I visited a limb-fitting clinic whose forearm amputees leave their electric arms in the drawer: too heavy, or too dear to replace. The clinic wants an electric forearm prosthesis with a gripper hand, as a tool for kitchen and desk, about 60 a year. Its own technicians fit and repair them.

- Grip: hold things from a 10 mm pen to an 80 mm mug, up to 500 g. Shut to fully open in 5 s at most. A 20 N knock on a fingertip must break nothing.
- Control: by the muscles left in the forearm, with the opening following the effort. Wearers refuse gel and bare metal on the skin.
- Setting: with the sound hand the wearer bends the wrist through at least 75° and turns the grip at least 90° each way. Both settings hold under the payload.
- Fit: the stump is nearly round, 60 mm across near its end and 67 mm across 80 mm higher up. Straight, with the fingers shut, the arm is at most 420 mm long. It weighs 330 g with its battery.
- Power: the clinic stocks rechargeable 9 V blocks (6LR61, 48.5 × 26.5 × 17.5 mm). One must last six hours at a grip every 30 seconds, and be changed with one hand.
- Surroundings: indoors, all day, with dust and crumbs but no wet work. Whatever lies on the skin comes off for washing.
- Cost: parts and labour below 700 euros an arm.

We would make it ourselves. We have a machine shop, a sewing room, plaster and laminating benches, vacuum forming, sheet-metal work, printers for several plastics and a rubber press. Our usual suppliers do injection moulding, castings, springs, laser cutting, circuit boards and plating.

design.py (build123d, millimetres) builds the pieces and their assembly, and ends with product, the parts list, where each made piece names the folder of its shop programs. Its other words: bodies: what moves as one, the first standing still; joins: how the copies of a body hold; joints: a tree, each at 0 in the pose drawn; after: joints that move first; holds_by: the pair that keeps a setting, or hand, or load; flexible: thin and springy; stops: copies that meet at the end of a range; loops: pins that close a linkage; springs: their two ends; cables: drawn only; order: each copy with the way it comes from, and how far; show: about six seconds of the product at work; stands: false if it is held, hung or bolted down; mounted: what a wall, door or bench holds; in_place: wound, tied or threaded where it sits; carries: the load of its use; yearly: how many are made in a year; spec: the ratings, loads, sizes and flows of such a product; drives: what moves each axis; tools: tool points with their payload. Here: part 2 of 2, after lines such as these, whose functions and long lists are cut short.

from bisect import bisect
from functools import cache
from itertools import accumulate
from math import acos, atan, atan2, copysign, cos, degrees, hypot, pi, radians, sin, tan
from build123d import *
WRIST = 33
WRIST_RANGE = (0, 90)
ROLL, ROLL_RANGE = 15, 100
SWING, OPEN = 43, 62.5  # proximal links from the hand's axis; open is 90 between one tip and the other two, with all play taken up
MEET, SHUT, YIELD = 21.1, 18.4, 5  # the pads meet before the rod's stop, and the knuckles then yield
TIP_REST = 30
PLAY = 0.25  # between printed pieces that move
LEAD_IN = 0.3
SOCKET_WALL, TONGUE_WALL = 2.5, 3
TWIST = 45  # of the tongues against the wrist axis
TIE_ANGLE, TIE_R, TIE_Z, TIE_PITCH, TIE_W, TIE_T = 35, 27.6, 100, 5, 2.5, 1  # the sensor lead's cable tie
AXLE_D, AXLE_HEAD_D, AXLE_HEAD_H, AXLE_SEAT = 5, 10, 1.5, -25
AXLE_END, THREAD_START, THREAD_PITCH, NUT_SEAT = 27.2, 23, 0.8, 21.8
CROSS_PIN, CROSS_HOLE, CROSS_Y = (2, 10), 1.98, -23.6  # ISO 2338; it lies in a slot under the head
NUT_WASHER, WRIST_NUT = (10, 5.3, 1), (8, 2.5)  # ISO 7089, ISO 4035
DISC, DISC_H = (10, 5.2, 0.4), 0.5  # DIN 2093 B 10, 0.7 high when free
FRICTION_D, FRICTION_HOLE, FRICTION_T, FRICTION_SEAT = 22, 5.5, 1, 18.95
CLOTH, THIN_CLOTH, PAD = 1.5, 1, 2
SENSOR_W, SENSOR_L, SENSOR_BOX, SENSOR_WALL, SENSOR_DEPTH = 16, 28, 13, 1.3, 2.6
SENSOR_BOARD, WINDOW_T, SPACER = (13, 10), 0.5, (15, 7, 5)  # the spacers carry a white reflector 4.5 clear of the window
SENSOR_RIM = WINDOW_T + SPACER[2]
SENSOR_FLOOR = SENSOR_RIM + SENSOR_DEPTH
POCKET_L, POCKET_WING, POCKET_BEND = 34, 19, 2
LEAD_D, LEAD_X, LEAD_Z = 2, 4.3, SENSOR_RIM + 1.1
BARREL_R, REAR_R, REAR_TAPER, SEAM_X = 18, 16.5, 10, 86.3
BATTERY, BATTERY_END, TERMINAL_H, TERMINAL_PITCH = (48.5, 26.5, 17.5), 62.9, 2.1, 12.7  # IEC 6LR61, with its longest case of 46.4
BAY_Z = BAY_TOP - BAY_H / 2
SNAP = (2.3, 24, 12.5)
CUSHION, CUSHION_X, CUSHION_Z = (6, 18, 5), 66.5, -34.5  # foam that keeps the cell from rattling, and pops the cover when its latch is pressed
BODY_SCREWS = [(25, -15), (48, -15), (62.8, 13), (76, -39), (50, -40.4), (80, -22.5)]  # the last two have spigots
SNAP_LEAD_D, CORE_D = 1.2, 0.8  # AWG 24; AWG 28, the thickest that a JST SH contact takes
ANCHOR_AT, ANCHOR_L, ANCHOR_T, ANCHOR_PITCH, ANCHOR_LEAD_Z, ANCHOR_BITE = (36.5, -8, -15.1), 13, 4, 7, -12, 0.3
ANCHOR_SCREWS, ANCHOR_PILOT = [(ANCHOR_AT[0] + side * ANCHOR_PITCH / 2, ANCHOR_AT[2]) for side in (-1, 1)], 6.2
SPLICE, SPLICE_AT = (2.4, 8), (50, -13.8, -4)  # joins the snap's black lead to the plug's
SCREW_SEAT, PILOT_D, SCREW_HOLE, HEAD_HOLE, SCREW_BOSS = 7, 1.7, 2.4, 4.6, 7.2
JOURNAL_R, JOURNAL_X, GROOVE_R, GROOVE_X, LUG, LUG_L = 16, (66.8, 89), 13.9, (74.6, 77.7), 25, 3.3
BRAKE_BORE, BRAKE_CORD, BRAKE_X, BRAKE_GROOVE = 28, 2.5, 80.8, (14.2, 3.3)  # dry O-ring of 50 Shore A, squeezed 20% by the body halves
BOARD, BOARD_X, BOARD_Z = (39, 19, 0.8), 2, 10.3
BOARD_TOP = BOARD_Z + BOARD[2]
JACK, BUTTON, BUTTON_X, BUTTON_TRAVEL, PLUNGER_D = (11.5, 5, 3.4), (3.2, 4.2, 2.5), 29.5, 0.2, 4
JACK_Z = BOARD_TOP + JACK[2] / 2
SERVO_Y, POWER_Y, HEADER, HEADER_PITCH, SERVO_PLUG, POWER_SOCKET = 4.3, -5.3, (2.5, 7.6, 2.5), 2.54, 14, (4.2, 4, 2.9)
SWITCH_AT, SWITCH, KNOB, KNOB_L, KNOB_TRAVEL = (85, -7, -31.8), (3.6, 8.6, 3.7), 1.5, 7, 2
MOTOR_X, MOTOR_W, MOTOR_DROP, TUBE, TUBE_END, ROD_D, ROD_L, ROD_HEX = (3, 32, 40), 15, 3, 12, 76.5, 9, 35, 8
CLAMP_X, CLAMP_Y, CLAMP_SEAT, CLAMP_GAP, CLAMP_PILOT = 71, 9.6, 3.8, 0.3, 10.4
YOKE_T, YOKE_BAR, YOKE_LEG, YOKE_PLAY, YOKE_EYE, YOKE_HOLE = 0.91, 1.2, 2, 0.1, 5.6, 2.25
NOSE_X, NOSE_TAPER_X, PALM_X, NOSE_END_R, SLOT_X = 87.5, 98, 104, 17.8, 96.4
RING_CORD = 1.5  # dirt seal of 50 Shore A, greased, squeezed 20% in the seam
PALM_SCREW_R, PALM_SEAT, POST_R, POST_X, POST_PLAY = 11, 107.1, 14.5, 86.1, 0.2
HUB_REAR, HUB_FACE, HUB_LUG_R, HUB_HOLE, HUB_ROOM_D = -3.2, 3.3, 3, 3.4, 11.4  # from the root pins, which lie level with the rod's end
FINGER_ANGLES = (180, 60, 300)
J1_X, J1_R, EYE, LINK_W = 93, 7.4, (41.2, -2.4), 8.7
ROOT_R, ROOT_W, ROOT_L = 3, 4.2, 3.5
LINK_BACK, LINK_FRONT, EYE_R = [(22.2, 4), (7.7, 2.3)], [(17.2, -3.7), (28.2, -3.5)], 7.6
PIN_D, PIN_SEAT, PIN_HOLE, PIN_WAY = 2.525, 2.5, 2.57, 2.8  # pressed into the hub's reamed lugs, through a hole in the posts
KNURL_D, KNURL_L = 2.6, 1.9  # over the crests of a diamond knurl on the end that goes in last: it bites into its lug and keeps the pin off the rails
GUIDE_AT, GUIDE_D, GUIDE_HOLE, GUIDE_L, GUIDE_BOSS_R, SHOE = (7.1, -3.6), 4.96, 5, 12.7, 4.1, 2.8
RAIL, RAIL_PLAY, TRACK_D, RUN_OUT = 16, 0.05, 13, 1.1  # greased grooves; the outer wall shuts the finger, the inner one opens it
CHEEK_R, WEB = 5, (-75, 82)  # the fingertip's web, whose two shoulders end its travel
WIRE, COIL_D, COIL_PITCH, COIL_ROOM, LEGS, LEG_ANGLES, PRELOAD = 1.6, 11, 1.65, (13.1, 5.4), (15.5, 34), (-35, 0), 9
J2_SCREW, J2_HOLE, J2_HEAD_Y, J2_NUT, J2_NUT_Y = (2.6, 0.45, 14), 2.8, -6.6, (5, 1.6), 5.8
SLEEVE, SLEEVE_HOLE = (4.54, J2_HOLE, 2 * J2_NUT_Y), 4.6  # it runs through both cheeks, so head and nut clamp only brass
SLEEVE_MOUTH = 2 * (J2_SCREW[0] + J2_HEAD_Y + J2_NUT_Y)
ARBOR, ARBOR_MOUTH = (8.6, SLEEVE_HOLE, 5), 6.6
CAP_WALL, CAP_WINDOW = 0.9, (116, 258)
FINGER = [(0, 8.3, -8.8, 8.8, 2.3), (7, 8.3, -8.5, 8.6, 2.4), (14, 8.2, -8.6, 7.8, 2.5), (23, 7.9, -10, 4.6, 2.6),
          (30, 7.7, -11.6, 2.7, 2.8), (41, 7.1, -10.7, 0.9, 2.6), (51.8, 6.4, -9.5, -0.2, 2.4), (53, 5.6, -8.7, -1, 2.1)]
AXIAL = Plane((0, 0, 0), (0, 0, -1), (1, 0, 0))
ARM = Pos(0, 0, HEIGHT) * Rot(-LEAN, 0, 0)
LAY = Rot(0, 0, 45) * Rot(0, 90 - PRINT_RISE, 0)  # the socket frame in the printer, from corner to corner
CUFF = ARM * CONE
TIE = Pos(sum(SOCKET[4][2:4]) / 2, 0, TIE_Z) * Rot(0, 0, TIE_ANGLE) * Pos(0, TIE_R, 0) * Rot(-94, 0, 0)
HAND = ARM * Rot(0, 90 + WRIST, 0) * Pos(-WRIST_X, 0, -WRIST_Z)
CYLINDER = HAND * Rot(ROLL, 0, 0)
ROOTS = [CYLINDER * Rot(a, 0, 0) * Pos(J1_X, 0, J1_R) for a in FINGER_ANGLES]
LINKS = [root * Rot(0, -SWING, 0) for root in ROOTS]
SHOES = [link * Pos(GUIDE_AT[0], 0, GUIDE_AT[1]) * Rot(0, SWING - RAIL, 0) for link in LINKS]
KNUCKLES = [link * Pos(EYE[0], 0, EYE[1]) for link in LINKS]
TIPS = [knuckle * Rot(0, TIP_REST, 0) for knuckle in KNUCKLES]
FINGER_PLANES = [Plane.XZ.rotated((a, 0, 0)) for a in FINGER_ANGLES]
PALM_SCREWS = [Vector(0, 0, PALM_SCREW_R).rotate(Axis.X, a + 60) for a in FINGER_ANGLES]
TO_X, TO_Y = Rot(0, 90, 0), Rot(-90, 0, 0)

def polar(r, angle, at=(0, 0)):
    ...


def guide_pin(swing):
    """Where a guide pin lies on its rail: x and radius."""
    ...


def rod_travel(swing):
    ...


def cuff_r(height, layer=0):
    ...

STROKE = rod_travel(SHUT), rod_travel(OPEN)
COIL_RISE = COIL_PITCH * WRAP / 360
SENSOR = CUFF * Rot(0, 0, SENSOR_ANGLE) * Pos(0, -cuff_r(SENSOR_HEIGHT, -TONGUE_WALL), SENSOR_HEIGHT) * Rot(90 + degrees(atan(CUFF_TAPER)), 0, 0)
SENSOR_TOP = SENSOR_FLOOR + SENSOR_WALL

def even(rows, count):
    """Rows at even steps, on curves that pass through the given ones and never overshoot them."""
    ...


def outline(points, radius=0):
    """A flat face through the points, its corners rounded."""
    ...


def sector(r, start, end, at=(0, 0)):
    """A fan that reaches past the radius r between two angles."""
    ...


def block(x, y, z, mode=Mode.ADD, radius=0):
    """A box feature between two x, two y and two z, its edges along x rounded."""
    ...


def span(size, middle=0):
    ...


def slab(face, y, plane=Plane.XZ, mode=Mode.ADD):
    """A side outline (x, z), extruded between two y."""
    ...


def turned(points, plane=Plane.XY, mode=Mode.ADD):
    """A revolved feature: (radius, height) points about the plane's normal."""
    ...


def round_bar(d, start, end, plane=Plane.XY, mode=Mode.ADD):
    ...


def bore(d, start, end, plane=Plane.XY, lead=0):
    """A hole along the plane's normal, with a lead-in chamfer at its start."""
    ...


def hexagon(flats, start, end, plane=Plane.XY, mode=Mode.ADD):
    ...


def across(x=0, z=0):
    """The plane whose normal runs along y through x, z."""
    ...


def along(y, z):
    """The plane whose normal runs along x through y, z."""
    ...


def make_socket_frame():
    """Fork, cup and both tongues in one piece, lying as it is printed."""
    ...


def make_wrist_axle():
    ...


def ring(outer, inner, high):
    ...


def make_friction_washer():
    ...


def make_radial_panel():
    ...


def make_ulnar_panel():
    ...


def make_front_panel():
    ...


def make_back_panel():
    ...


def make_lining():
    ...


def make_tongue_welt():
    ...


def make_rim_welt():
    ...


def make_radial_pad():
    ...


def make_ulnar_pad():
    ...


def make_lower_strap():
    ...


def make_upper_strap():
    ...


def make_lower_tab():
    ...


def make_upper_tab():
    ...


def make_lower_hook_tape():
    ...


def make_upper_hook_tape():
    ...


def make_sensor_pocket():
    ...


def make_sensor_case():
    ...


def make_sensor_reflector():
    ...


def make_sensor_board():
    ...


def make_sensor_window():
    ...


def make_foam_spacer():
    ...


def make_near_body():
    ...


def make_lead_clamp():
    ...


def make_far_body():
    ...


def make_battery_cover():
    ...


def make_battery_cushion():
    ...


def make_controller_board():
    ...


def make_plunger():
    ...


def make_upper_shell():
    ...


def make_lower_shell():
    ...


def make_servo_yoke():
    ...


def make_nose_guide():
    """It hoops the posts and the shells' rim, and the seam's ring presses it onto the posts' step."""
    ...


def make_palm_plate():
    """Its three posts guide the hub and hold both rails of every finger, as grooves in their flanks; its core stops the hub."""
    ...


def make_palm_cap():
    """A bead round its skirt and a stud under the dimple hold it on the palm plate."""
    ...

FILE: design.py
def make_hub():
    """Three forks round a socket for the rod's hexagon."""
    gap = ROOT_W / 2 + PLAY
    with BuildPart() as hub:
        with BuildSketch(mode=Mode.PRIVATE) as arm:
            add(outline([(HUB_REAR, 0), (HUB_FACE, 0), (HUB_FACE, 4.5), (HUB_LUG_R, J1_R), (-HUB_LUG_R, J1_R), (HUB_REAR, J1_R - 1)]))
            with Locations((0, J1_R)):
                Circle(HUB_LUG_R)
        for plane in FINGER_PLANES:
            slab(arm.sketch, span(LINK_W), plane)
        round_bar(HUB_ROOM_D - 2 * PLAY, HUB_REAR, HUB_LUG_R - 1, AXIAL)
        fork = outline([(HUB_REAR, 0), (0, 0), (0, J1_R - ROOT_R - 0.4), (HUB_FACE, 3), (HUB_FACE, 12), (HUB_REAR, 12)])
        mouth = Plane.YZ * outline([(s * (gap + t), J1_R + HUB_LUG_R - 0.5 + t) for s, t in ((-1, 0), (1, 0), (1, 1), (-1, 1))])
        for a, plane in zip(FINGER_ANGLES, FINGER_PLANES):
            slab(fork, span(2 * gap), plane, Mode.SUBTRACT)
            extrude(Rot(a, 0, 0) * mouth, HUB_FACE, both=True, mode=Mode.SUBTRACT)
            bore(PIN_SEAT, -LINK_W / 2, LINK_W / 2, Plane(Rot(a, 0, 0) * across(0, J1_R).location), LEAD_IN)
        hexagon(ROD_HEX + 0.2, HUB_REAR, 0, Plane.YZ, Mode.SUBTRACT)
        bore(HUB_HOLE, 0, HUB_FACE, AXIAL)
    return hub.part


# ---- Fingers

def coil_pocket(at, way, leg, y):
    """The spring's pocket, open against the way its leg runs, and the channel for that leg."""
    with BuildSketch() as pocket:
        with Locations(polar(-10, way, at)):
            SlotCenterToCenter(20, COIL_ROOM[0], rotation=way)
    slab(pocket.sketch, span(COIL_ROOM[1]), mode=Mode.SUBTRACT)
    out = way - copysign(90, cos(radians(way)))
    root = [polar(COIL_D / 2 - WIRE / 2 + t, out, at) for t in (-0.4, WIRE)]
    slab(outline(root + [polar(leg + 0.7, way, p) for p in root[::-1]]), span(WIRE + 0.5, y), mode=Mode.SUBTRACT)


def make_proximal_link():
    heel = polar(GUIDE_BOSS_R, 290, GUIDE_AT)
    with BuildPart() as link:
        with BuildSketch(Plane.XZ) as side:
            add(outline([heel, *LINK_FRONT, polar(EYE_R - 0.3, 235, EYE), polar(EYE_R - 0.3, 105, EYE), *LINK_BACK]))
            fillet(side.vertices().filter_by_position(Axis.X, LINK_BACK[-1][0] + 1, EYE[0] - EYE_R), 20)
        extrude(amount=LINK_W / 2, both=True)
        flanks = link.faces().filter_by(Plane.XZ).edges()
        fillet([e for e in flanks if abs((e % 0.5).X) > 0.7], 1.3)
        with BuildSketch(Plane.XZ):
            with Locations(EYE):
                Circle(EYE_R)
            add(sector(EYE_R, WEB[0] - TIP_REST, WEB[1], EYE), mode=Mode.SUBTRACT)
            with Locations(EYE):
                Circle(CHEEK_R)
        extrude(amount=LINK_W / 2, both=True)
        with BuildSketch(Plane.XZ):  # cranked root
            with BuildLine():
                under, over, boss = polar(ROOT_R, 235), polar(ROOT_R, 84), polar(GUIDE_BOSS_R, 235, GUIDE_AT)
                ThreePointArc(over, (-ROOT_R, 0), under)
                Line(under, boss)
                ThreePointArc(boss, polar(GUIDE_BOSS_R, 255, GUIDE_AT), heel)
                Polyline(heel, LINK_BACK[-1], over)
            make_face()
        extrude(amount=LINK_W / 2, both=True)
        for side in (1, -1):
            block((-5, ROOT_L), (side * ROOT_W / 2, side * LINK_W), span(20), Mode.SUBTRACT)
            between = Plane(Rot(0, SHUT, 0) * Pos(0, 0, -J1_R) * Rot(30 * side, 0, 0))  # the three heels meet here when the hand is shut
            split(bisect_by=between.offset(PLAY))
        coil_pocket(EYE, 180 + LEG_ANGLES[0], LEGS[0], COIL_RISE / 2)
        slab(sector(EYE_R, LEG_ANGLES[0] - 90, 0, EYE), span(COIL_ROOM[1]), mode=Mode.SUBTRACT)  # the pocket runs out without a feather edge
        bore(PIN_HOLE, -ROOT_W / 2, ROOT_W, across(), LEAD_IN)
        bore(GUIDE_HOLE, LINK_W / 2, -LINK_W, across(*GUIDE_AT))
        bore(SLEEVE_HOLE, LINK_W / 2, -LINK_W, across(*EYE), LEAD_IN)
    return link.part


def finger_section(x, half, pad, back, bevel, inset):
    half, pad, back, bevel = half - inset, pad + inset, back - inset, bevel - 0.6 * inset
    side = [(half - bevel, pad), (half, pad + bevel), (half, back - bevel), (half - bevel, back)]
    return Plane.YZ.offset(x) * outline(side + [(-y, z) for y, z in side[::-1]], 2.4 - inset).face()


@cache
def finger_form(inset):
    """The fingertip's shape, so far under the outside of its cap."""
    rows = FINGER[:-2] + [(x - inset, *sizes) for x, *sizes in FINGER[-2:]]
    sections = [finger_section(*row, inset) for row in even(rows[:-1], 14)]
    with BuildPart() as form:
        loft(sections)
        loft([sections[-1], finger_section(*rows[-1], inset)])
        revolve(sections[0].split(Plane.XY, Keep.BOTTOM), Axis.Y, 180)
    return form.part


def make_fingertip():
    gap = span(LINK_W + 2 * PLAY)
    with BuildPart() as tip:
        add(finger_form(CAP_WALL))
        with BuildSketch(mode=Mode.PRIVATE) as clevis:
            add(sector(10, WEB[1], WEB[0] + 360))
            with Locations(polar(-5, LEG_ANGLES[1])):
                SlotCenterToCenter(10, 2 * (CHEEK_R + PLAY), rotation=LEG_ANGLES[1])
        slab(clevis.sketch, gap, mode=Mode.SUBTRACT)
        coil_pocket((0, 0), LEG_ANGLES[1], LEGS[1], -COIL_RISE / 2)
        mouth = outline([(-6.8 - 2 * t, s * (gap[1] + t)) for s, t in ((-1, 0), (1, 0), (1, 1), (-1, 1))])
        extrude(mouth, 10, both=True, mode=Mode.SUBTRACT)
        d, r = J2_SCREW[0], SLEEVE_HOLE / 2
        turned([(0, -10), (d, -10), (d, J2_HEAD_Y), (r, J2_HEAD_Y + d - r), (r, 10), (0, 10)], across(), Mode.SUBTRACT)
        hexagon(J2_NUT[0] + 0.2, J2_NUT_Y - 0.1, 10, across(), Mode.SUBTRACT)
    return tip.part


def cap_window():
    with BuildPart() as window:
        slab(sector(30, *CAP_WINDOW), span(LINK_W + 0.8))
    return window.part


def make_finger_cap():
    with BuildPart() as cap:
        add(finger_form(0))
        add(finger_form(CAP_WALL), mode=Mode.SUBTRACT)
        add(cap_window(), mode=Mode.SUBTRACT)
    return cap.part


def leg_ends():
    """The tips of the spring's legs, about the knuckle's axis in the proximal link's frame."""
    ways = LEG_ANGLES[0], LEG_ANGLES[1] - TIP_REST
    flat = [polar(side * leg, way, polar(COIL_D / 2, way - 90)) for side, leg, way in zip((-1, 1), LEGS, ways)]
    return [(x, side * COIL_RISE / 2, z) for side, (x, z) in zip((1, -1), flat)]


def make_torsion_spring():
    with BuildPart() as spring:
        with BuildSketch():
            with Locations((COIL_D / 2, 0)):
                SlotCenterToCenter(COIL_RISE, WIRE + 0.02, rotation=90)
        revolve(axis=Axis.Y)
        for end, leg, way in zip(leg_ends(), LEGS, (LEG_ANGLES[0], LEG_ANGLES[1] - TIP_REST + 180)):
            x, z = polar(1, way)
            round_bar(WIRE, 0, leg, Plane(end, z_dir=(x, 0, z)))
    return spring.part


def pin_profile(d, length):
    """A pin with a lead-in at each end: radius, height."""
    return [(0, 0), (d / 2 - LEAD_IN, 0), (d / 2, LEAD_IN), (d / 2, length - LEAD_IN), (d / 2 - LEAD_IN, length), (0, length)]


def bush(outer, inner, length, mouth):
    with BuildPart() as piece:
        turned(pin_profile(outer, length))
        bore(inner, length, 0, lead=(mouth - inner) / 2)
    return piece.part


def make_spring_arbor():
    return bush(*ARBOR, ARBOR_MOUTH)


def make_knuckle_sleeve():
    return bush(*SLEEVE, SLEEVE_MOUTH)


def make_guide_pin():
    with BuildPart() as pin:
        turned(pin_profile(GUIDE_D, GUIDE_L))
        for end in (0, GUIDE_L):
            for side in (1, -1):
                block(span(GUIDE_D), (side * SHOE / 2, side * GUIDE_D), span(GUIDE_L - LINK_W, end), Mode.SUBTRACT)
    return pin.part


def make_joint_pin():
    with BuildPart() as pin:
        turned(pin_profile(PIN_D, LINK_W))
        round_bar(KNURL_D, LINK_W - KNURL_L, LINK_W - LEAD_IN)
    return pin.part


# ---- Bought parts

def make_servo_case():
    half = MOTOR_W / 2
    with BuildPart() as case:
        block(MOTOR_X[:2], span(MOTOR_W), (-half - MOTOR_DROP, half), radius=2.5)
        block(MOTOR_X[1:], span(MOTOR_W), span(MOTOR_W), radius=2.5)
        block((MOTOR_X[2], TUBE_END), span(TUBE), span(TUBE), radius=2.5)
        bore(ROD_D + 0.1, TUBE_END, MOTOR_X[2] + 1, AXIAL)
        for x in (MOTOR_X[0] + 2.5, MOTOR_X[1] - 2.5):
            for z in (4, -7):
                bore(2.4, -half, 0.6 - half, across(x, z))
    return case.part


def make_servo_rod():
    with BuildPart() as rod:
        hexagon(ROD_HEX, -4, 0, Plane.YZ)
        round_bar(ROD_D, -4 - ROD_L, -4, AXIAL)
        bore(3, 0, -7, AXIAL)
    return rod.part


def make_battery():
    with BuildPart() as battery:
        block((TERMINAL_H, BATTERY[0]), span(BATTERY[1]), span(BATTERY[2]), radius=2.5)
        round_bar(5.7, 0, TERMINAL_H, along(-TERMINAL_PITCH / 2, 0))
        round_bar(8.4, 0, TERMINAL_H, along(TERMINAL_PITCH / 2, 0))
        bore(5.7, 0, TERMINAL_H - 0.3, along(TERMINAL_PITCH / 2, 0))
    return battery.part


def make_battery_snap():
    with BuildPart() as snap:
        block((-SNAP[0], 0), span(SNAP[1]), span(SNAP[2]), radius=5)
        round_bar(5.7, 0, TERMINAL_H - 0.5, along(TERMINAL_PITCH / 2, 0))
        round_bar(8.4, 0, TERMINAL_H - 0.5, along(-TERMINAL_PITCH / 2, 0))
        bore(5.7, 0, TERMINAL_H, along(-TERMINAL_PITCH / 2, 0))
    return snap.part


def make_power_switch():
    with BuildPart() as switch:
        block((-SWITCH[0], 0), span(SWITCH[1]), span(SWITCH[2]))
        block((-2.5, 0), span(KNOB + KNOB_TRAVEL), span(KNOB + 0.1), Mode.SUBTRACT)
        for y in (-2.5, 0, 2.5):
            block((-SWITCH[0] - 2.5, -SWITCH[0]), span(0.6, y), span(0.4))
    return switch.part


def make_switch_knob():
    with BuildPart() as knob:
        block((-2.45, KNOB_L), span(KNOB), span(KNOB))
    return knob.part


def make_push_switch():
    with BuildPart() as switch:
        block(span(BUTTON[0]), span(BUTTON[1]), (0, 1.8))
        bore(2.1, 1.8, 1 - BUTTON_TRAVEL)
    return switch.part


def make_push_button():
    with BuildPart() as button:
        round_bar(2, 1, BUTTON[2])
    return button.part


def make_sensor_jack():
    with BuildPart() as jack:
        block((0, JACK[0]), span(JACK[1]), span(JACK[2]))
        round_bar(4, -BOARD_X, 0, AXIAL)
        bore(2.47, -BOARD_X, JACK[0] - 1.5, AXIAL)  # grips a 2.5 mm plug, IEC 60603-11
    return jack.part


PLUG_L, PLUG_D, BOOT_X, BOOT_L, PLUG_TURN = 11, 7, -7.6, 19, -21


def make_sensor_plug():
    with BuildPart() as plug:
        turned([(0, -PLUG_L), (PLUG_D / 2 - 1, -PLUG_L), (PLUG_D / 2, 1 - PLUG_L), (PLUG_D / 2, 0), (1.25, 0), (1.25, 10.4), (0.7, 11), (0, 11)], AXIAL)
        turned([(0, 0), (3.1, 0), (2.9, -8), (2.6, -8.3), (2.2, -BOOT_L), (0, -BOOT_L)], Plane((BOOT_X, 0, 0)))
    return plug.part


def servo_pins(size, mode):
    for y in (-HEADER_PITCH, 0, HEADER_PITCH):
        block((0, 6), span(size, y), span(size, HEADER[2] / 2), mode)


def make_servo_header():
    with BuildPart() as header:
        block((-HEADER[0], 0), span(HEADER[1]), (0, HEADER[2]))
        servo_pins(0.64, Mode.ADD)
    return header.part


def make_servo_plug():
    with BuildPart() as plug:
        block((0, SERVO_PLUG), span(HEADER[1]), (0, HEADER[2]))
        servo_pins(0.6, Mode.SUBTRACT)
    return plug.part


def make_power_socket():
    with BuildPart() as socket:
        block((-POWER_SOCKET[0], 0), span(POWER_SOCKET[1]), (0, POWER_SOCKET[2]))
        block((-3, 0), span(3), (0.5, 2.4), Mode.SUBTRACT)
    return socket.part


def make_power_plug():
    with BuildPart() as plug:
        block((-3, 0), span(3.04), (0.5, 2.4))
        block((0, 2), span(POWER_SOCKET[1]), (0.1, 2.8))
    return plug.part


def o_ring(inner, cord):
    with BuildPart() as seal:
        Torus((inner + cord) / 2, cord / 2)
    return seal.part


def make_seam_ring():
    return o_ring(2 * JOURNAL_R, RING_CORD)


def make_brake_ring():
    return o_ring(BRAKE_BORE, BRAKE_CORD)


def cross_recess(top, size):
    block(span(size), span(0.5), (top - 1, top), Mode.SUBTRACT)
    block(span(0.5), span(size), (top - 1, top), Mode.SUBTRACT)


def tapping_screw(length):
    with BuildPart() as screw:
        turned([(0, -length), (0.2, -length), (1.1, 1.8 - length), (1.1, 0), (2.1, 0), (2.1, 1.1), (1.4, 1.8), (0, 1.8)])
        cross_recess(1.8, 2)
    return screw.part


def cap_screw(d, length, head, key):
    with BuildPart() as screw:
        turned([(0, -length), (0.38 * d, -length), (d / 2, 0.12 * d - length), (d / 2, 0), (head / 2, 0), (head / 2, d), (0, d)])
        hexagon(key, 0.45 * d, d, mode=Mode.SUBTRACT)
    return screw.part


def make_body_screw():
    return tapping_screw(13)


def make_clamp_screw():
    return tapping_screw(13)


def make_anchor_screw():
    return tapping_screw(9.5)


def make_palm_screw():
    return cap_screw(2, 25, 3.8, 1.5)


def make_hub_screw():
    with BuildPart() as screw:
        turned([(0, -8), (1.15, -8), (1.5, -7.65), (1.5, 0), (2.85, 0), (2.85, 0.4), (2.2, 1.2), (1.3, 1.65), (0, 1.65)])
        hexagon(2, 0.6, 1.65, mode=Mode.SUBTRACT)
    return screw.part


def make_knuckle_screw():
    d, _, length = J2_SCREW
    with BuildPart() as screw:
        turned([(0, -length), (d / 2 - 0.3, -length), (d / 2, 0.3 - length), (d / 2, -d / 2), (d, 0), (0, 0)])
        cross_recess(0, 2.4)
    return screw.part


def make_knuckle_nut():
    with BuildPart() as nut:
        hexagon(J2_NUT[0], 0, J2_NUT[1])
        bore(J2_SCREW[0], 0, J2_NUT[1])
    return nut.part


def make_cable_tie():
    floor = -SOCKET_WALL - LEAD_D
    with BuildPart() as tie:
        for t, mode in ((TIE_T, Mode.ADD), (0, Mode.SUBTRACT)):
            w = (TIE_PITCH - TIE_T) / 2 + t
            slab(outline([(-w, t), (w, t), (w, floor - t), (-w, floor - t)], t + 0.5), span(TIE_W), mode=mode)
        block(span(4.4, TIE_PITCH / 2), span(4.4), (0.2, 3.4))
    return tie.part


def make_lead_splice():
    with BuildPart() as splice:
        turned(pin_profile(*SPLICE))
    return splice.part


def make_insert():
    return ring(3, 2, -4)


def make_wrist_washer():
    return ring(*NUT_WASHER)


def make_wrist_nut():
    with BuildPart() as nut:
        hexagon(WRIST_NUT[0], 0, WRIST_NUT[1])
        bore(AXLE_D, 0, WRIST_NUT[1])
    return nut.part


def make_disc_spring():
    outer, inner, thickness = DISC
    with BuildPart() as disc:
        turned([(outer / 2, -DISC_H / 2), (outer / 2, thickness - DISC_H / 2), (inner / 2, DISC_H / 2), (inner / 2, DISC_H / 2 - thickness)])
    return disc.part


def make_cross_pin():
    with BuildPart() as pin:
        turned(pin_profile(*CROSS_PIN))
    return pin.part


DISC_Y = NUT_SEAT + NUT_WASHER[2]
BOARD_END = BOARD_X + BOARD[0]
SNAP_X = BATTERY_END - BATTERY[0]
PLUG = HAND * Pos(0, 0, JACK_Z) * Rot(PLUG_TURN, 0, 0)

if __name__ == "__main__":
    lining, spacer, friction_washer, insert = make_lining(), make_foam_spacer(), make_friction_washer(), make_insert()
    body_screw, clamp_screw, palm_screw, knuckle_screw = make_body_screw(), make_clamp_screw(), make_palm_screw(), make_knuckle_screw()
    link, fingertip, finger_cap, spring = make_proximal_link(), make_fingertip(), make_finger_cap(), make_torsion_spring()
    arbor, sleeve, knuckle_nut, guide, pin = make_spring_arbor(), make_knuckle_sleeve(), make_knuckle_nut(), make_guide_pin(), make_joint_pin()
    disc, welt, rim_welt, anchor_screw = make_disc_spring(), make_tongue_welt(), make_rim_welt(), make_anchor_screw()
    assembly = Compound(children=[
        ARM * LAY.inverse() * make_socket_frame(),  # Socket frame-1
        ARM * TIE * make_cable_tie(),  # Cable tie-1
        ARM * TO_Y * make_wrist_axle(),  # Wrist axle-1
        ARM * Pos(0, NUT_SEAT, 0) * TO_Y * make_wrist_washer(),  # Wrist washer-1
        *[ARM * Pos(0, DISC_Y + (k + 0.5) * DISC_H, 0) * Rot(180 * k, 0, 0) * TO_Y * disc for k in range(3)],  # Disc spring
        ARM * Pos(0, DISC_Y + 3 * DISC_H, 0) * TO_Y * make_wrist_nut(),  # Wrist nut-1
        ARM * Pos(0, CROSS_Y, -CROSS_PIN[1] / 2) * make_cross_pin(),  # Cross pin-1
        *[ARM * Rot(a, 0, 0) * Pos(0, 0, FRICTION_SEAT - FRICTION_T) * friction_washer for a in (90, -90)],  # Friction washer
        CUFF * make_radial_panel(),  # Radial panel-1
        CUFF * make_ulnar_panel(),  # Ulnar panel-1
        CUFF * make_front_panel(),  # Front panel-1
        CUFF * make_back_panel(),  # Back panel-1
        *[CUFF * Rot(0, 0, a) * lining for a in (0, 180)],  # Lining
        CUFF * make_radial_pad(),  # Radial pad-1
        CUFF * make_ulnar_pad(),  # Ulnar pad-1
        *[CUFF * Rot(0, 0, a - TWIST) * welt for a in (90, -90)],  # Tongue welt
        *[CUFF * Rot(0, 0, a) * rim_welt for a in (0, 180)],  # Rim welt
        CUFF * make_lower_hook_tape(),  # Lower hook tape-1
        CUFF * make_upper_hook_tape(),  # Upper hook tape-1
        CUFF * make_lower_strap(),  # Lower strap-1
        CUFF * make_upper_strap(),  # Upper strap-1
        CUFF * make_lower_tab(),  # Lower tab-1
        CUFF * make_upper_tab(),  # Upper tab-1
        SENSOR * Pos(0, 0, SENSOR_TOP) * make_sensor_pocket(),  # Sensor pocket-1
        SENSOR * make_sensor_case(),  # Sensor case-1
        SENSOR * Pos(0, 0, SENSOR_FLOOR) * Rot(180, 0, 0) * make_sensor_board(),  # Sensor board-1
        SENSOR * Pos(0, 0, SENSOR_RIM - WINDOW_T) * make_sensor_window(),  # Sensor window-1
        SENSOR * make_sensor_reflector(),  # Sensor reflector-1
        *[SENSOR * Pos(0, y, WINDOW_T) * spacer for y in span(SENSOR_BOX + SPACER[1] + 0.4)],  # Foam spacer
        HAND * make_near_body(),  # Near body-1
        HAND * make_far_body(),  # Far body-1
        *[HAND * Pos(x, SCREW_SEAT, z) * TO_Y * body_screw for x, z in BODY_SCREWS],  # Body screw
        HAND * make_battery_cover(),  # Battery cover-1
        HAND * Pos(SNAP_X, 0, BAY_Z) * make_battery(),  # Battery-1
        HAND * Pos(SNAP_X, 0, BAY_Z) * make_battery_snap(),  # Battery snap-1
        HAND * Pos(ANCHOR_AT) * make_lead_clamp(),  # Lead clamp-1
        *[HAND * Pos(x, ANCHOR_AT[1] + ANCHOR_T, z) * TO_Y * anchor_screw for x, z in ANCHOR_SCREWS],  # Anchor screw

        HAND * Pos(SPLICE_AT) * make_lead_splice(),  # Lead splice-1
        HAND * Pos(CUSHION_X - CUSHION[2], 0, CUSHION_Z) * TO_X * make_battery_cushion(),  # Battery cushion-1
        HAND * Pos(SWITCH_AT) * make_power_switch(),  # Power switch-1
        HAND * Pos(SWITCH_AT) * Pos(0, -KNOB_TRAVEL / 2, 0) * make_switch_knob(),  # Switch knob-1
        HAND * Pos(BOARD_X + BOARD[0] / 2, 0, BOARD_Z) * make_controller_board(),  # Controller board-1
        HAND * Pos(BUTTON_X, 0, BOARD_TOP) * make_push_switch(),  # Push switch-1
        HAND * Pos(BUTTON_X, 0, BOARD_TOP) * make_push_button(),  # Push button-1
        HAND * Pos(BUTTON_X, 0, BOARD_TOP + BUTTON[2]) * make_plunger(),  # Plunger-1
        HAND * Pos(BOARD_X, 0, JACK_Z) * make_sensor_jack(),  # Sensor jack-1
        PLUG * make_sensor_plug(),  # Sensor plug-1
        HAND * Pos(BOARD_END, SERVO_Y, BOARD_TOP) * make_servo_header(),  # Servo header-1
        HAND * Pos(BOARD_END, SERVO_Y, BOARD_TOP) * make_servo_plug(),  # Servo plug-1
        HAND * Pos(BOARD_END, POWER_Y, BOARD_TOP) * make_power_socket(),  # Power socket-1
        HAND * Pos(BOARD_END, POWER_Y, BOARD_TOP) * make_power_plug(),  # Power plug-1
        CYLINDER * make_upper_shell(),  # Upper shell-1
        CYLINDER * make_lower_shell(),  # Lower shell-1
        *[CYLINDER * Pos(CLAMP_X, y, CLAMP_SEAT) * clamp_screw for y in (CLAMP_Y, -CLAMP_Y)],  # Clamp screw
        *[CYLINDER * Pos(POST_X, p.Y, p.Z) * TO_X * insert for p in PALM_SCREWS],  # Insert
        CYLINDER * make_servo_case(),  # Servo case-1
        CYLINDER * Pos(0, 0, -YOKE_T / 2) * make_servo_yoke(),  # Servo yoke-1
        CYLINDER * Pos(J1_X, 0, 0) * make_servo_rod(),  # Servo rod-1
        CYLINDER * Pos((SEAM_X + NOSE_X) / 2, 0, 0) * TO_X * make_seam_ring(),  # Seam ring-1
        CYLINDER * Pos(BRAKE_X, 0, 0) * TO_X * make_brake_ring(),  # Brake ring-1
        CYLINDER * make_nose_guide(),  # Nose guide-1
        CYLINDER * make_palm_plate(),  # Palm plate-1
        *[CYLINDER * Pos(PALM_SEAT, p.Y, p.Z) * TO_X * palm_screw for p in PALM_SCREWS],  # Palm screw
        CYLINDER * make_palm_cap(),  # Palm cap-1
        CYLINDER * Pos(J1_X, 0, 0) * make_hub(),  # Hub-1
        CYLINDER * Pos(J1_X + HUB_FACE, 0, 0) * TO_X * make_hub_screw(),  # Hub screw-1
        *[place * Pos(0, LINK_W / 2, 0) * Rot(90, 0, 0) * pin for place in ROOTS],  # Joint pin
        *[place * link for place in LINKS],  # Proximal link
        *[place * Pos(0, GUIDE_L / 2, 0) * Rot(90, 0, 0) * guide for place in SHOES],  # Guide pin
        *[place * spring for place in KNUCKLES],  # Torsion spring
        *[place * Pos(0, -ARBOR[2] / 2, 0) * TO_Y * arbor for place in TIPS],  # Spring arbor
        *[place * Pos(0, J2_NUT_Y, 0) * Rot(90, 0, 0) * sleeve for place in TIPS],  # Knuckle sleeve
        *[place * fingertip for place in TIPS],  # Fingertip
        *[place * Pos(0, J2_HEAD_Y, 0) * Rot(90, 0, 0) * knuckle_screw for place in TIPS],  # Knuckle screw
        *[place * Pos(0, J2_NUT_Y, 0) * TO_Y * knuckle_nut for place in TIPS],  # Knuckle nut
        *[place * finger_cap for place in TIPS],  # Finger cap
    ])


def at(frame, *point):
    return list((frame * Pos(*point)).position)


def way(frame, *direction):
    return list(((frame * Pos(*direction)).position - frame.position).normalized())


def copies(name, count):
    return [f"{name}-{k + 1}" for k in range(count)]


def put(names, frame, direction, travel):
    return {"put": [names] if isinstance(names, str) else names, "from": way(frame, *direction), "travel": travel}


def moves(frame, *steps):
    return [[v * Vector(step).length for v in way(frame, *step)] for step in steps]


def radial(angle, length=1):
    return *polar(length, angle - 90), 0


def slanted(angle):
    return cos(radians(angle)), 0, sin(radians(angle))


def cable(d, finish, *runs):
    """A cable through runs of points, each run on one body and in one frame."""
    spots = [(body, Vector(at(frame, *p))) for body, frame, points in runs for p in points]
    legs = [(b[1] - a[1]).normalized() for a, b in zip(spots, spots[1:])]
    ways = [(a + b).normalized() for a, b in zip([legs[0], *legs], [*legs, legs[-1]])]
    return {"d": d, "finish": finish, "through": [[body, list(p), [round(v, 3) for v in w]] for (body, p), w in zip(spots, ways)]}


def hairpin(x, angle, reach, half):
    """A turn of a lead that lies round the servo: x and degrees."""
    return [(x + reach * sin(k * pi / 4), angle - half * cos(k * pi / 4)) for k in range(5)]


def snap_lead(core):
    """A lead of the battery snap up to the far end of its clamp. Its loop under the servo pays out as the cell is drawn."""
    r, z = 14 + 0.7 * core, ANCHOR_LEAD_Z - core * SNAP_LEAD_D / 2
    loop = [(13, -64), (11, -46), *((15.2 - 4.2 * cos(k * pi / 4), -24 + 17 * sin(k * pi / 4)) for k in range(5)),
            (19.6, -55), (19.8, -85), (20, -112), (21.4, -125), (25, -130)]
    clamped = sorted([*span(ANCHOR_L, ANCHOR_AT[0]), *span(ANCHOR_PITCH, ANCHOR_AT[0])])
    return [(SNAP_X - 0.7, core - 1.6, BAY_Z + SNAP[2] / 2), (14.8, core - 0.6, -16.8), *[(x, *polar(r, a)) for x, a in loop],
            *[(x, ANCHOR_AT[1] - (SNAP_LEAD_D - ANCHOR_BITE) / 2, z) for x in clamped]]


def knuckles(angle):
    return {f"knuckle {n}": angle for n in (1, 2, 3)}


def made(names, material, finish, **more):
    return {name: {"folder": name.lower().replace(" ", "_"), "material": material, "finish": finish, **more} for name in names}


IVORY, GREY, BLACK = "#f1efe2 plastic", "#84888e rubber", "#15161b fabric"
SERVO = "linear servo actuator L12-30-210, 6 V 0.46 A, 210:1 gears, lead screw and potentiometer"
SLIDE_SWITCH, PUSH_SWITCH = "slide switch SS-12D00G7, 24 V 0.5 A", "tactile push switch PTS810, 16 V 50 mA"
FINGERS = list(zip((1, 2, 3), ROOTS, LINKS, TIPS))
SERVO_SLACK = [*hairpin(55.2, -51, 4, 24), *hairpin(47, -3, -4, 24), (54.5, 21), (57.7, 26)]  # pays out as the cylinder turns
PINS_X, PLUG_Z = SWITCH_AT[0] - SWITCH[0] - 2.5, BOARD_TOP + 1.3

product = {
    "name": "Three-finger electric forearm prosthesis",
    "yearly": 60,
    "pieces": {
        **made(["Socket frame", "Near body", "Far body", "Battery cover", "Upper shell", "Lower shell", "Nose guide", "Palm plate",
                "Hub", "Proximal link", "Fingertip", "Lead clamp"], "ABS", IVORY),
        **made(["Finger cap", "Palm cap"], "silicone", GREY),
        **made(["Radial panel", "Lower tab", "Upper tab"], "fabric", "#7b8187 fabric"),
        **made(["Ulnar panel", "Front panel", "Back panel", "Lining", "Lower strap", "Upper strap", "Sensor pocket"], "fabric", BLACK),
        **made(["Radial pad", "Ulnar pad", "Tongue welt", "Rim welt"], "fabric", BLACK),  # spacer knit, and heavy webbing
        **made(["Foam spacer", "Battery cushion"], "foam", "black foam"),
        **made(["Servo yoke"], "stainless steel 304", "stainless steel"),
        **made(["Sensor case"], "ABS", "black plastic"),
        **made(["Sensor window"], "PET", "clear"),
        **made(["Sensor reflector"], "PET", "white plastic"),
        **made(["Sensor board", "Controller board"], "FR4", "green plastic"),
        **made(["Wrist axle"], "stainless steel 303", "blackened steel"),
        **made(["Friction washer"], "rubber NBR", "black rubber"),
        **made(["Plunger", "Guide pin", "Spring arbor"], "acetal (POM)", "white plastic"),
        **made(["Knuckle sleeve"], "brass C360", "brass"),
        **made(["Joint pin"], "stainless steel 303", "stainless steel"),
        **made(["Torsion spring"], "stainless spring steel 301", "stainless steel"),
        **{f"{a} hook tape": {"bought": "sew-on hook tape (hook-and-loop fastener), cut to the strap's end", "material": "fabric", "finish": BLACK}
           for a in ("Lower", "Upper")},
        "Servo case": {"bought": SERVO, "finish": "black plastic", "grams": 29},
        "Servo rod": {"bought": SERVO, "finish": "aluminium", "material": "aluminium 6061-T6", "grams": 5,
                      "threads": [{"male": False, "d": 3, "pitch": 0.5, "from": [0, 0, 0], "to": [-7, 0, 0]}]},
        "Battery": {"bought": "lithium-ion battery 6LR61, 9 V 500 mAh, with protection circuit and thermistor", "finish": "dark grey plastic", "grams": 28},
        "Battery snap": {"bought": "9 V battery snap connector with plated steel contacts and moulded-in AWG 24 leads", "finish": "black plastic", "grams": 2},
        "Lead splice": {"bought": "crimp butt splice connector AWG 24 to 28, 3 A, in heat-shrink sleeve", "finish": "black plastic", "grams": 0.1},
        "Power switch": {"bought": SLIDE_SWITCH, "finish": "black plastic", "grams": 0.3},
        "Switch knob": {"bought": SLIDE_SWITCH, "finish": "black plastic", "grams": 0.05},
        "Push switch": {"bought": PUSH_SWITCH, "finish": "stainless steel", "grams": 0.06},
        "Push button": {"bought": PUSH_SWITCH, "finish": "black plastic", "grams": 0.01},
        "Sensor jack": {"bought": "jack socket 2.5 mm, 3 poles, surface mount", "finish": "black plastic", "grams": 0.4},
        "Sensor plug": {"bought": "moulded angled jack plug 2.5 mm, 3 poles, with lead", "finish": "black rubber", "grams": 2},
        "Servo header": {"bought": "pin header connector, 3 poles, 2.54 mm, angled, 3 A", "finish": "black plastic", "grams": 0.2},
        "Servo plug": {"bought": "servo plug connector, 3 poles, 2.54 mm, 3 A", "finish": "black plastic", "grams": 0.4},
        "Power socket": {"bought": "connector JST SM02B-SRSS-TB, 1 A", "finish": "white plastic", "grams": 0.1},
        "Power plug": {"bought": "keyed plug connector JST SHR-02V-S, 1 A", "finish": "white plastic", "grams": 0.05},
        "Seam ring": {"bought": "ORING 32x1.5"},
        "Brake ring": {"bought": "ORING 28x2.5"},
        "Body screw": {"bought": "TAPPING 2.2x13"},
        "Clamp screw": {"bought": "TAPPING 2.2x13"},
        "Anchor screw": {"bought": "TAPPING 2.2x9.5"},
        "Palm screw": {"bought": "ISO4762 M2x25"},
        "Hub screw": {"bought": "ISO7380 M3x8"},  # this and the knuckle screws have a nylon locking patch
        "Insert": {"bought": "INSERT M2x4"},
        "Knuckle screw": {"bought": "countersunk screw JIS B 1111 M2.6x14", "material": "stainless steel 304", "finish": "stainless steel", "grams": 0.6,
                          "threads": [{"male": True, "d": J2_SCREW[0], "pitch": J2_SCREW[1], "from": [0, 0, -1.3], "to": [0, 0, -J2_SCREW[2]]}]},
        "Knuckle nut": {"bought": "thin hexagon nut JIS B 1181 type 3 M2.6", "material": "stainless steel 304", "finish": "stainless steel", "grams": 0.2,
                        "threads": [{"male": False, "d": J2_SCREW[0], "pitch": J2_SCREW[1], "from": [0, 0, 0], "to": [0, 0, J2_NUT[1]]}]},
        "Cable tie": {"bought": "cable tie 2.5 x 100, cut short", "material": "PA6", "finish": "white plastic", "grams": 0.1, "flexible": True},
        "Wrist washer": {"bought": "ISO7089 M5"},
        "Disc spring": {"bought": "disc spring DIN 2093 B 10 x 5.2 x 0.4, free height 0.7", "material": "stainless spring steel 301",
                        "finish": "stainless steel", "grams": 0.18},
        "Cross pin": {"bought": "ISO2338 2x10"},
        "Wrist nut": {"bought": "ISO4035 M5"},  # set three quarters of a turn past snug, with a plastic-safe thread-locking compound
    },
    "bodies": {
        "socket": ["Socket frame-1"],
        "hand": ["Near body-1", "Far body-1", *copies("Body screw", 6), "Battery cover-1", "Battery-1", "Battery cushion-1",
                 "Battery snap-1", "Power switch-1", "Controller board-1", "Push switch-1", "Sensor jack-1", "Sensor plug-1",
                 "Servo header-1", "Servo plug-1", "Power socket-1", "Power plug-1", "Lead clamp-1", *copies("Anchor screw", 2), "Lead splice-1"],
        "knob": ["Switch knob-1"],
        "button": ["Push button-1", "Plunger-1"],  # the captive plunger only stands on the button
        "cylinder": ["Upper shell-1", "Lower shell-1", *copies("Clamp screw", 2), *copies("Insert", 3), "Servo case-1", "Seam ring-1", "Brake ring-1",
                     "Servo yoke-1", "Nose guide-1", "Palm plate-1", *copies("Palm screw", 3), "Palm cap-1"],
        "rod": ["Servo rod-1", "Hub-1", "Hub screw-1", *copies("Joint pin", 3)],
        **{f"link {n}": [f"Proximal link-{n}", f"Torsion spring-{n}"] for n in (1, 2, 3)},
        **{f"shoe {n}": [f"Guide pin-{n}"] for n in (1, 2, 3)},
        # The arbor turns freely on its sleeve
        **{f"tip {n}": [f"Fingertip-{n}", *(f"Knuckle {name}-{n}" for name in ("screw", "sleeve", "nut")), f"Spring arbor-{n}", f"Finger cap-{n}"]
           for n in (1, 2, 3)},
    },
    "joins": [
        ["Cross pin-1", "Wrist axle-1", "press"], ["Cable tie-1", "Socket frame-1", "tie"],
        *[[f"{a} panel-1", f"{b} panel-1", "sew"] for a, b in (("Front", "Radial"), ("Radial", "Back"), ("Back", "Ulnar"))],
        ["Lining-1", "Lining-2", "sew"],
        *[[f"{a} welt-{n}", f"Lining-{n}", "sew"] for a in ("Tongue", "Rim") for n in (1, 2)],
        ["Tongue welt-1", "Radial panel-1", "sew"], ["Tongue welt-2", "Ulnar panel-1", "sew"],
        ["Rim welt-1", "Front panel-1", "sew"], ["Rim welt-2", "Back panel-1", "sew"], ["Rim welt-2", "Ulnar panel-1", "sew"],
        ["Radial pad-1", "Lining-1", "sew"], ["Ulnar pad-1", "Lining-2", "sew"],
        *[[f"{a} strap-1", b, "sew"] for a in ("Lower", "Upper") for b in ("Ulnar panel-1", f"{a} tab-1", f"{a} hook tape-1")],
        ["Sensor pocket-1", "Radial panel-1", "sew"], ["Sensor pocket-1", "Ulnar panel-1", "sew"],
        *[[name, "Sensor case-1", "glue"] for name in ("Sensor board-1", "Sensor window-1", *copies("Foam spacer", 2))],
        *[[name, "Sensor reflector-1", "glue"] for name in copies("Foam spacer", 2)],
        *[[name, "Controller board-1", "solder"] for name in ("Push switch-1", "Sensor jack-1", "Servo header-1", "Power socket-1")],
        # Plugs and battery snap are gripped by spring contacts, and pull off by hand
        ["Sensor plug-1", "Sensor jack-1", "press"], ["Servo plug-1", "Servo header-1", "press"], ["Power plug-1", "Power socket-1", "press"],
        ["Battery snap-1", "Battery-1", "press"],
        ["Battery cushion-1", "Near body-1", "glue"],
        ["Battery cover-1", "Near body-1", "snap"], ["Battery cover-1", "Far body-1", "snap"],
        ["Servo case-1", "Upper shell-1", "clamp"], ["Servo case-1", "Lower shell-1", "clamp"],
        ["Palm cap-1", "Palm plate-1", "snap"],
        *[[f"Joint pin-{n}", "Hub-1", "press"] for n in (1, 2, 3)],
        *[[f"Finger cap-{n}", f"Fingertip-{n}", "snap"] for n in (1, 2, 3)],  # stretched over the knuckle's round
    ],
    "joints": [
        {"name": "wrist", "type": "hinge", "on": "socket", "moves": "hand", "at": at(ARM, 0, 0, 0), "axis": way(ARM, 0, 1, 0),
         "range": [a - WRIST for a in WRIST_RANGE], "holds_by": ["Friction washer-1", "Near body-1"]},  # set by the nut to 1.6 N m; the payload asks 0.5
        {"name": "finger rotation", "type": "hinge", "on": "hand", "moves": "cylinder", "at": at(HAND, GROOVE_X[1], 0, 0), "axis": way(HAND, 1, 0, 0),
         "range": [-ROLL_RANGE - ROLL, ROLL_RANGE - ROLL], "holds_by": ["Brake ring-1", "Near body-1"]},  # 64 N on the bore: 0.6 N m at friction 0.6
        {"name": "grip", "type": "slide", "on": "cylinder", "moves": "rod", "at": at(CYLINDER, TUBE_END, 0, 0), "axis": way(CYLINDER, 1, 0, 0),
         "range": [round(s, 2) for s in STROKE], "after": knuckles(YIELD)},  # it is the pads that push the knuckles back
        *[{"name": f"finger {n}", "type": "hinge", "on": "rod", "moves": f"link {n}", "at": at(root, 0, 0, 0), "axis": way(root, 0, -1, 0),
           "range": [SHUT - SWING, OPEN - SWING], "after": knuckles(YIELD)} for n, root, _, _ in FINGERS],
        *[{"name": f"rail {n}", "type": "slide", "on": "cylinder", "moves": f"shoe {n}", "at": at(shoe, 0, 0, 0), "axis": way(shoe, 1, 0, 0),
           "range": [round((guide_pin(a)[0] - guide_pin(SWING)[0]) / cos(radians(RAIL)), 2) for a in (SHUT, OPEN)], "after": knuckles(YIELD)}
          for n, shoe in enumerate(SHOES, 1)],
        *[{"name": f"knuckle {n}", "type": "hinge", "on": f"link {n}", "moves": f"tip {n}", "at": at(tip, 0, 0, 0), "axis": way(tip, 0, -1, 0),
           "range": [0, TIP_REST]} for n, _, _, tip in FINGERS],
        {"name": "power", "type": "slide", "on": "hand", "moves": "knob", "at": at(HAND, *SWITCH_AT), "axis": way(HAND, 0, 1, 0),
         "range": [0, KNOB_TRAVEL], "holds_by": ["Switch knob-1", "Power switch-1"]},
        {"name": "calibrate", "type": "slide", "on": "hand", "moves": "button", "at": at(HAND, BUTTON_X, 0, BOARD_TOP + BUTTON[2]),
         "axis": way(HAND, 0, 0, -1), "range": [0, BUTTON_TRAVEL], "holds_by": ["Push button-1", "Push switch-1"]},  # its dome springs back
    ],
    "loops": [{"between": [f"shoe {n}", f"link {n}"], "at": at(shoe, 0, 0, 0), "axis": way(shoe, 0, 1, 0)} for n, shoe in enumerate(SHOES, 1)],
    "stops": [
        *[{"joint": "wrist", "at": a - WRIST, "between": ["Far body-1", "Socket frame-1"]} for a in WRIST_RANGE],
        {"joint": "finger rotation", "at": ROLL_RANGE - ROLL, "between": ["Lower shell-1", "Far body-1"]},
        {"joint": "finger rotation", "at": -ROLL_RANGE - ROLL, "between": ["Lower shell-1", "Near body-1"]},
        {"joint": "grip", "at": round(STROKE[0], 2), "between": ["Hub-1", "Lower shell-1"]},
        {"joint": "grip", "at": round(STROKE[1], 2), "between": ["Hub-1", "Palm plate-1"]},
        *[{"joint": f"knuckle {n}", "at": a, "between": [f"Fingertip-{n}", f"Proximal link-{n}"]} for n in (1, 2, 3) for a in (0, TIP_REST)],
    ],
    "springs": [{"copy": f"Torsion spring-{n}", "from": [f"link {n}", at(place, *leg_ends()[0])],
                 "to": [f"tip {n}", at(place, *leg_ends()[1])]} for n, place in enumerate(KNUCKLES, 1)],
    # The servo's motor gives 23 N and 12 mm/s through 100:1 gears, and so 48 N (42.8 when warm) and 5.7 mm/s through these.
    # The rails take 26 to 29 mm of rod a radian. With friction 0.1 there and in the pivots, 42 N press 2.9 N at each tip, and 16 to 21 N in all round
    # a cylinder of 80 to 50. At friction 0.6 the pinch holds 5.2 N and the cylinder grip 7.5 N or more. A wide, full mug is taken from the side
    "drives": [{"joint": "grip", "by": ["Servo case-1", "Servo rod-1"], "rated": 42, "peak": 48, "speed": 5.7}],
    "tools": [{"on": "Palm cap-1", "at": at(CYLINDER, 155, 0, 0), "payload_kg": 0.5}],  # midway between the three pads
    "carries": [{"on": copies("Fingertip", 3), "newtons": 5}],
    # Supply rails: 9 V block (8.4 V charged) 0.5 Ah -> snap -> red lead -> power switch (the stop: it cuts every rail) -> J1, 0.75 A fuse; black lead back
    #   6 V 2 A from the step-down converter U1 -> J2 -> white, red and black leads -> servo (motor, driver, potentiometer; 0.46 A at stall)
    #   5 V 0.25 A from U2 -> controller U3, whose output U3 reads at 100 Hz
    # U3 sends the servo's pulse, and reads the calibration button and, through a 10 ms filter, the shunt in the servo's return. At 0.46 A, or once a current
    #   over 0.33 A has not risen for 0.3 s (a warm stall draws 0.41), it switches U1 off until the muscle asks for another move; the lead screw keeps the grip
    "cables": [
        cable(LEAD_D, "black rubber",
              ("hand", PLUG, [(BOOT_X, 0, -BOOT_L), (BOOT_X + 0.3, 0, -BOOT_L - 4)]),
              ("hand", HAND, [(-4.4, -9, -17), (0.7, -9, -29.5), (3.7, -8, -40), (11, -3.5, -48), (26, -1.4, -48.5)]),
              ("hand", ARM, [(-8 - 1.2 * k, *polar(8.4, 180 + 45 * k, (7.4, 33))) for k in range(5)]),  # slack for the wrist
              ("socket", ARM, [(-8, 17.2, 57), (-10.5, 17, 73), (-13.6, 16.5, 87)]),
              ("socket", ARM * TIE, [(0, 0, -SOCKET_WALL - LEAD_D / 2)]),
              ("socket", ARM, [(-7, 22.5, 114), (9, 23.6, 132)]),
              ("socket", CUFF, [(*polar(cuff_r(h, layer), a - 90), h)
                                for a, h, layer in ((136, -25, -6.2), (135, -16, -2), (136, -6, 2.6), (141, 8, 3.4))]),
              ("socket", SENSOR, [(LEAD_X, y, LEAD_Z) for y in (-SENSOR_L / 2, -3)])),
        *[cable(CORE_D, f"{colour} rubber",
                ("cylinder", CYLINDER, [(MOTOR_X[1], core, -9.2), (40, 0.6 * core, -9.8 - 0.9 * core), (47, 0, -10.2 - 1.1 * core)]),
                ("hand", HAND, [(x, *polar(10.2 + 1.1 * core, a)) for x, a in SERVO_SLACK]),
                ("hand", HAND, [(59.2, 7.2 + 1.6 * core, 7), (57.7, SERVO_Y + 0.8 + 2.3 * core, PLUG_Z - 1.5),
                                (BOARD_END + SERVO_PLUG, SERVO_Y + HEADER_PITCH * core, PLUG_Z)]))
          for core, colour in ((-1, "white"), (0, "red"), (1, "black"))],
        cable(SNAP_LEAD_D, "red rubber",
              ("hand", HAND, [*snap_lead(1), (47.5, -8.4, -11.4), (52, -9, -11.8), (59, -10.3, -15.6), (68, -11, -16.5), (72.4, -10.5, -22),
                              (73.8, -9.5, -29.8), (PINS_X, SWITCH_AT[1] - 2.5, SWITCH_AT[2])])),
        cable(CORE_D, "red rubber",
              ("hand", HAND, [(PINS_X, *SWITCH_AT[1:]), (73.8, -7, -29.8), (72.4, -8.5, -22.5), (68, -9.5, -17.3), (60, -9, -16.3),
                              (55, -12, -7), (53.5, -13.3, 2), (51.5, -10, 9.5), (47, POWER_Y - 1, PLUG_Z), (BOARD_END + 2, POWER_Y - 0.5, PLUG_Z)])),
        cable(SNAP_LEAD_D, "black rubber", ("hand", HAND, [*snap_lead(-1), (47, -10, -10.2), (49.5, -12.8, -7), SPLICE_AT])),
        cable(CORE_D, "black rubber",
              ("hand", HAND, [(*SPLICE_AT[:2], SPLICE_AT[2] + SPLICE[1]), (50, -12.6, 6.6), (49.6, -9, 9), (47.5, POWER_Y + 0.3, PLUG_Z - 0.3),
                              (BOARD_END + 2, POWER_Y + 0.5, PLUG_Z)])),
    ],
    "order": [
        *[{"group": f"finger {n}", "steps": [
            {"group": f"coil {n}", "steps": [{"put": [f"Torsion spring-{n}"]}, put(f"Spring arbor-{n}", tip, (0, 1, 0), 10)]},
            {"put": [f"Proximal link-{n}"]},
            put(f"Guide pin-{n}", place, (0, 1, 0), 15),
            put(f"@coil {n}", place, slanted(LEG_ANGLES[0]), 35),
            put(f"Fingertip-{n}", tip, slanted(LEG_ANGLES[1]), 45),
            put(f"Knuckle sleeve-{n}", tip, (0, 1, 0), 16),
            put(f"Knuckle nut-{n}", tip, (0, 1, 0), 6),
            put(f"Knuckle screw-{n}", tip, (0, -1, 0), 18),
            put(f"Finger cap-{n}", tip, slanted(-5), 65)]} for n, _, place, tip in FINGERS],
        {"group": "finger set", "steps": [
            {"put": ["Palm plate-1"]},
            *[{"put": [f"@finger {n}"], "path": moves(shoe, (-18.5, 0, 0), (0, 0, 30))} for n, shoe in enumerate(SHOES, 1)],  # up the grooves from the rear
            put("Hub-1", CYLINDER, (-1, 0, 0), 20),
            *[put(f"Joint pin-{n}", root, (0, -1, 0), 22) for n, root, _, _ in FINGERS]]},
        {"group": "cylinder", "steps": [
            {"put": ["Lower shell-1"]},
            {"group": "servo", "steps": [{"put": ["Servo case-1", "Servo rod-1"]}, put("Servo yoke-1", CYLINDER, (0, 0, 1), 15)]},
            put("@servo", CYLINDER, (0, 0, 1), 20),
            put("Upper shell-1", CYLINDER, (0, 0, 1), 20),
            put(copies("Clamp screw", 2), CYLINDER, (0, 0, 1), 25),
            put(copies("Insert", 3), CYLINDER, (1, 0, 0), 10),
            put("Brake ring-1", CYLINDER, (1, 0, 0), 15),
            put("Seam ring-1", CYLINDER, (1, 0, 0), 10),
            put("Nose guide-1", CYLINDER, (1, 0, 0), 10),
            put("@finger set", CYLINDER, (1, 0, 0), 25),
            put("Hub screw-1", CYLINDER, (1, 0, 0), 100),
            put(copies("Palm screw", 3), CYLINDER, (1, 0, 0), 100),
            put("Palm cap-1", CYLINDER, (1, 0, 0), 80)]},
        {"group": "controller", "steps": [
            {"put": ["Controller board-1"]},
            put(["Push switch-1", "Push button-1"], HAND, (0, 0, 1), 10),
            put(["Sensor jack-1", "Servo header-1", "Power socket-1"], HAND, (0, 0, 1), 10),
            put(["Servo plug-1", "Power plug-1"], HAND, (1, 0, 0), 10)]},
        {"group": "battery", "steps": [{"put": ["Battery-1"]}, put("Battery snap-1", HAND, (-1, 0, 0), 10)]},
        {"group": "hand", "steps": [
            {"put": ["Near body-1"]},
            {"put": ["Power switch-1", "Switch knob-1"], "path": moves(HAND, (-KNOB_L - 0.3, 0, 0), (0, 20, 0))},
            put(["Battery cushion-1", "Lead splice-1", "Lead clamp-1"], HAND, (0, 1, 0), 20),
            put(copies("Anchor screw", 2), HAND, (0, 1, 0), 20),
            put("@controller", HAND, (0, 1, 0), 20),
            put("Plunger-1", HAND, (0, 1, 0), 20),
            put("@cylinder", HAND, (0, 1, 0), 50),
            put("Far body-1", HAND, (0, 1, 0), 40),
            put(copies("Body screw", 6), HAND, (0, 1, 0), 30),
            put("@battery", HAND, (-1, 0, 0), 70),
            put("Battery cover-1", HAND, (-1, 0, 0), 40)]},
        {"group": "sensor", "steps": [
            {"put": ["Sensor case-1"]},
            put("Sensor board-1", SENSOR, (0, 0, -1), 10),
            put("Sensor window-1", SENSOR, (0, 0, -1), 10),
            put(copies("Foam spacer", 2), SENSOR, (0, 0, -1), 10),
            put("Sensor reflector-1", SENSOR, (0, 0, -1), 10)]},
        *[{"group": f"{a} strap", "steps": [
            {"put": [f"{a} strap-1"]},
            put(f"{a} tab-1", CUFF, radial(-100), 20),
            put(f"{a} hook tape-1", CUFF, radial(80), 20)]} for a in ("Lower", "Upper")],
        {"group": "supporter", "steps": [  # sewn on its own, with nothing stiff in it
            {"put": ["Lining-1"]},
            put("Radial pad-1", CUFF, radial(-90 - TWIST), 20),
            {"group": "ulnar lining", "steps": [{"put": ["Lining-2"]}, put("Ulnar pad-1", CUFF, radial(90 - TWIST), 20)]},
            put("@ulnar lining", CUFF, radial(215), 20),
            *[put(f"Rim welt-{n}", CUFF, radial(a - 20), 20) for n, a in ((1, 0), (2, 180))],
            *[put(f"Tongue welt-{n}", CUFF, radial(a - TWIST), 20) for n, a in ((1, 90), (2, -90))],
            *[put(f"{name} panel-1", CUFF, radial(a - TWIST), 40) for name, a in (("Radial", 90), ("Ulnar", -90), ("Front", 0), ("Back", 180))],
            put("Sensor pocket-1", SENSOR, (0, 0, 1), 20),
            *[put(f"@{a} strap", CUFF, radial(-120), 30) for a in ("Lower", "Upper")]]},
        {"put": ["Socket frame-1"]},
        *[{"put": [f"Friction washer-{n}"], "path": moves(ARM, (0, y, 0), (0, 0, -40))} for n, y in ((1, 5), (2, -5))],
        put("@hand", ARM, (0, 0, -1), 90),
        {"group": "axle", "steps": [{"put": ["Wrist axle-1"]}, put("Cross pin-1", ARM, (0, 0, 1), 12)]},
        put("@axle", ARM, (0, -1, 0), 60),
        put("Wrist washer-1", ARM, (0, 1, 0), 15),
        *[put(name, ARM, (0, 1, 0), 15) for name in copies("Disc spring", 3)],
        put("Wrist nut-1", ARM, (0, 1, 0), 15),
        put("@supporter", CUFF, (0, 0, 1), 110),  # with its straps undone; it comes off the same way for washing
        {"put": ["@sensor"], "path": moves(SENSOR, (0, 0, TONGUE_WALL + CLOTH), (0, -POCKET_L, 0), (0, 0, 20))},  # through the mouth of its stretch pocket
        put("Sensor plug-1", HAND, (-1, 0, 0), 15),
        {"put": ["Cable tie-1"], "in_place": "tied"},
    ],
    "show": [
        {"move": {"grip": round(STROKE[1], 2)}, "seconds": 1.7},
        {"move": {"grip": round(rod_travel(MEET), 2), "wrist": 5 - WRIST}, "seconds": 3.6},
        {"move": {"grip": round(STROKE[0], 2), **knuckles(YIELD)}, "seconds": 0.3},
        {"move": {"wrist": 60 - WRIST, "finger rotation": -ROLL - 90}, "seconds": 1.3},
        {"move": {"grip": round(rod_travel(MEET), 2), **knuckles(0)}, "seconds": 0.2},
        {"move": {"wrist": 0, "finger rotation": 0, "grip": 0}, "seconds": 1.9},
    ],
    "stands": False,
    "mounted": ["Socket frame-1"],  # worn on the forearm
    "spec": {"grams": 330, "volts": 9, "run_hours": 6},
}
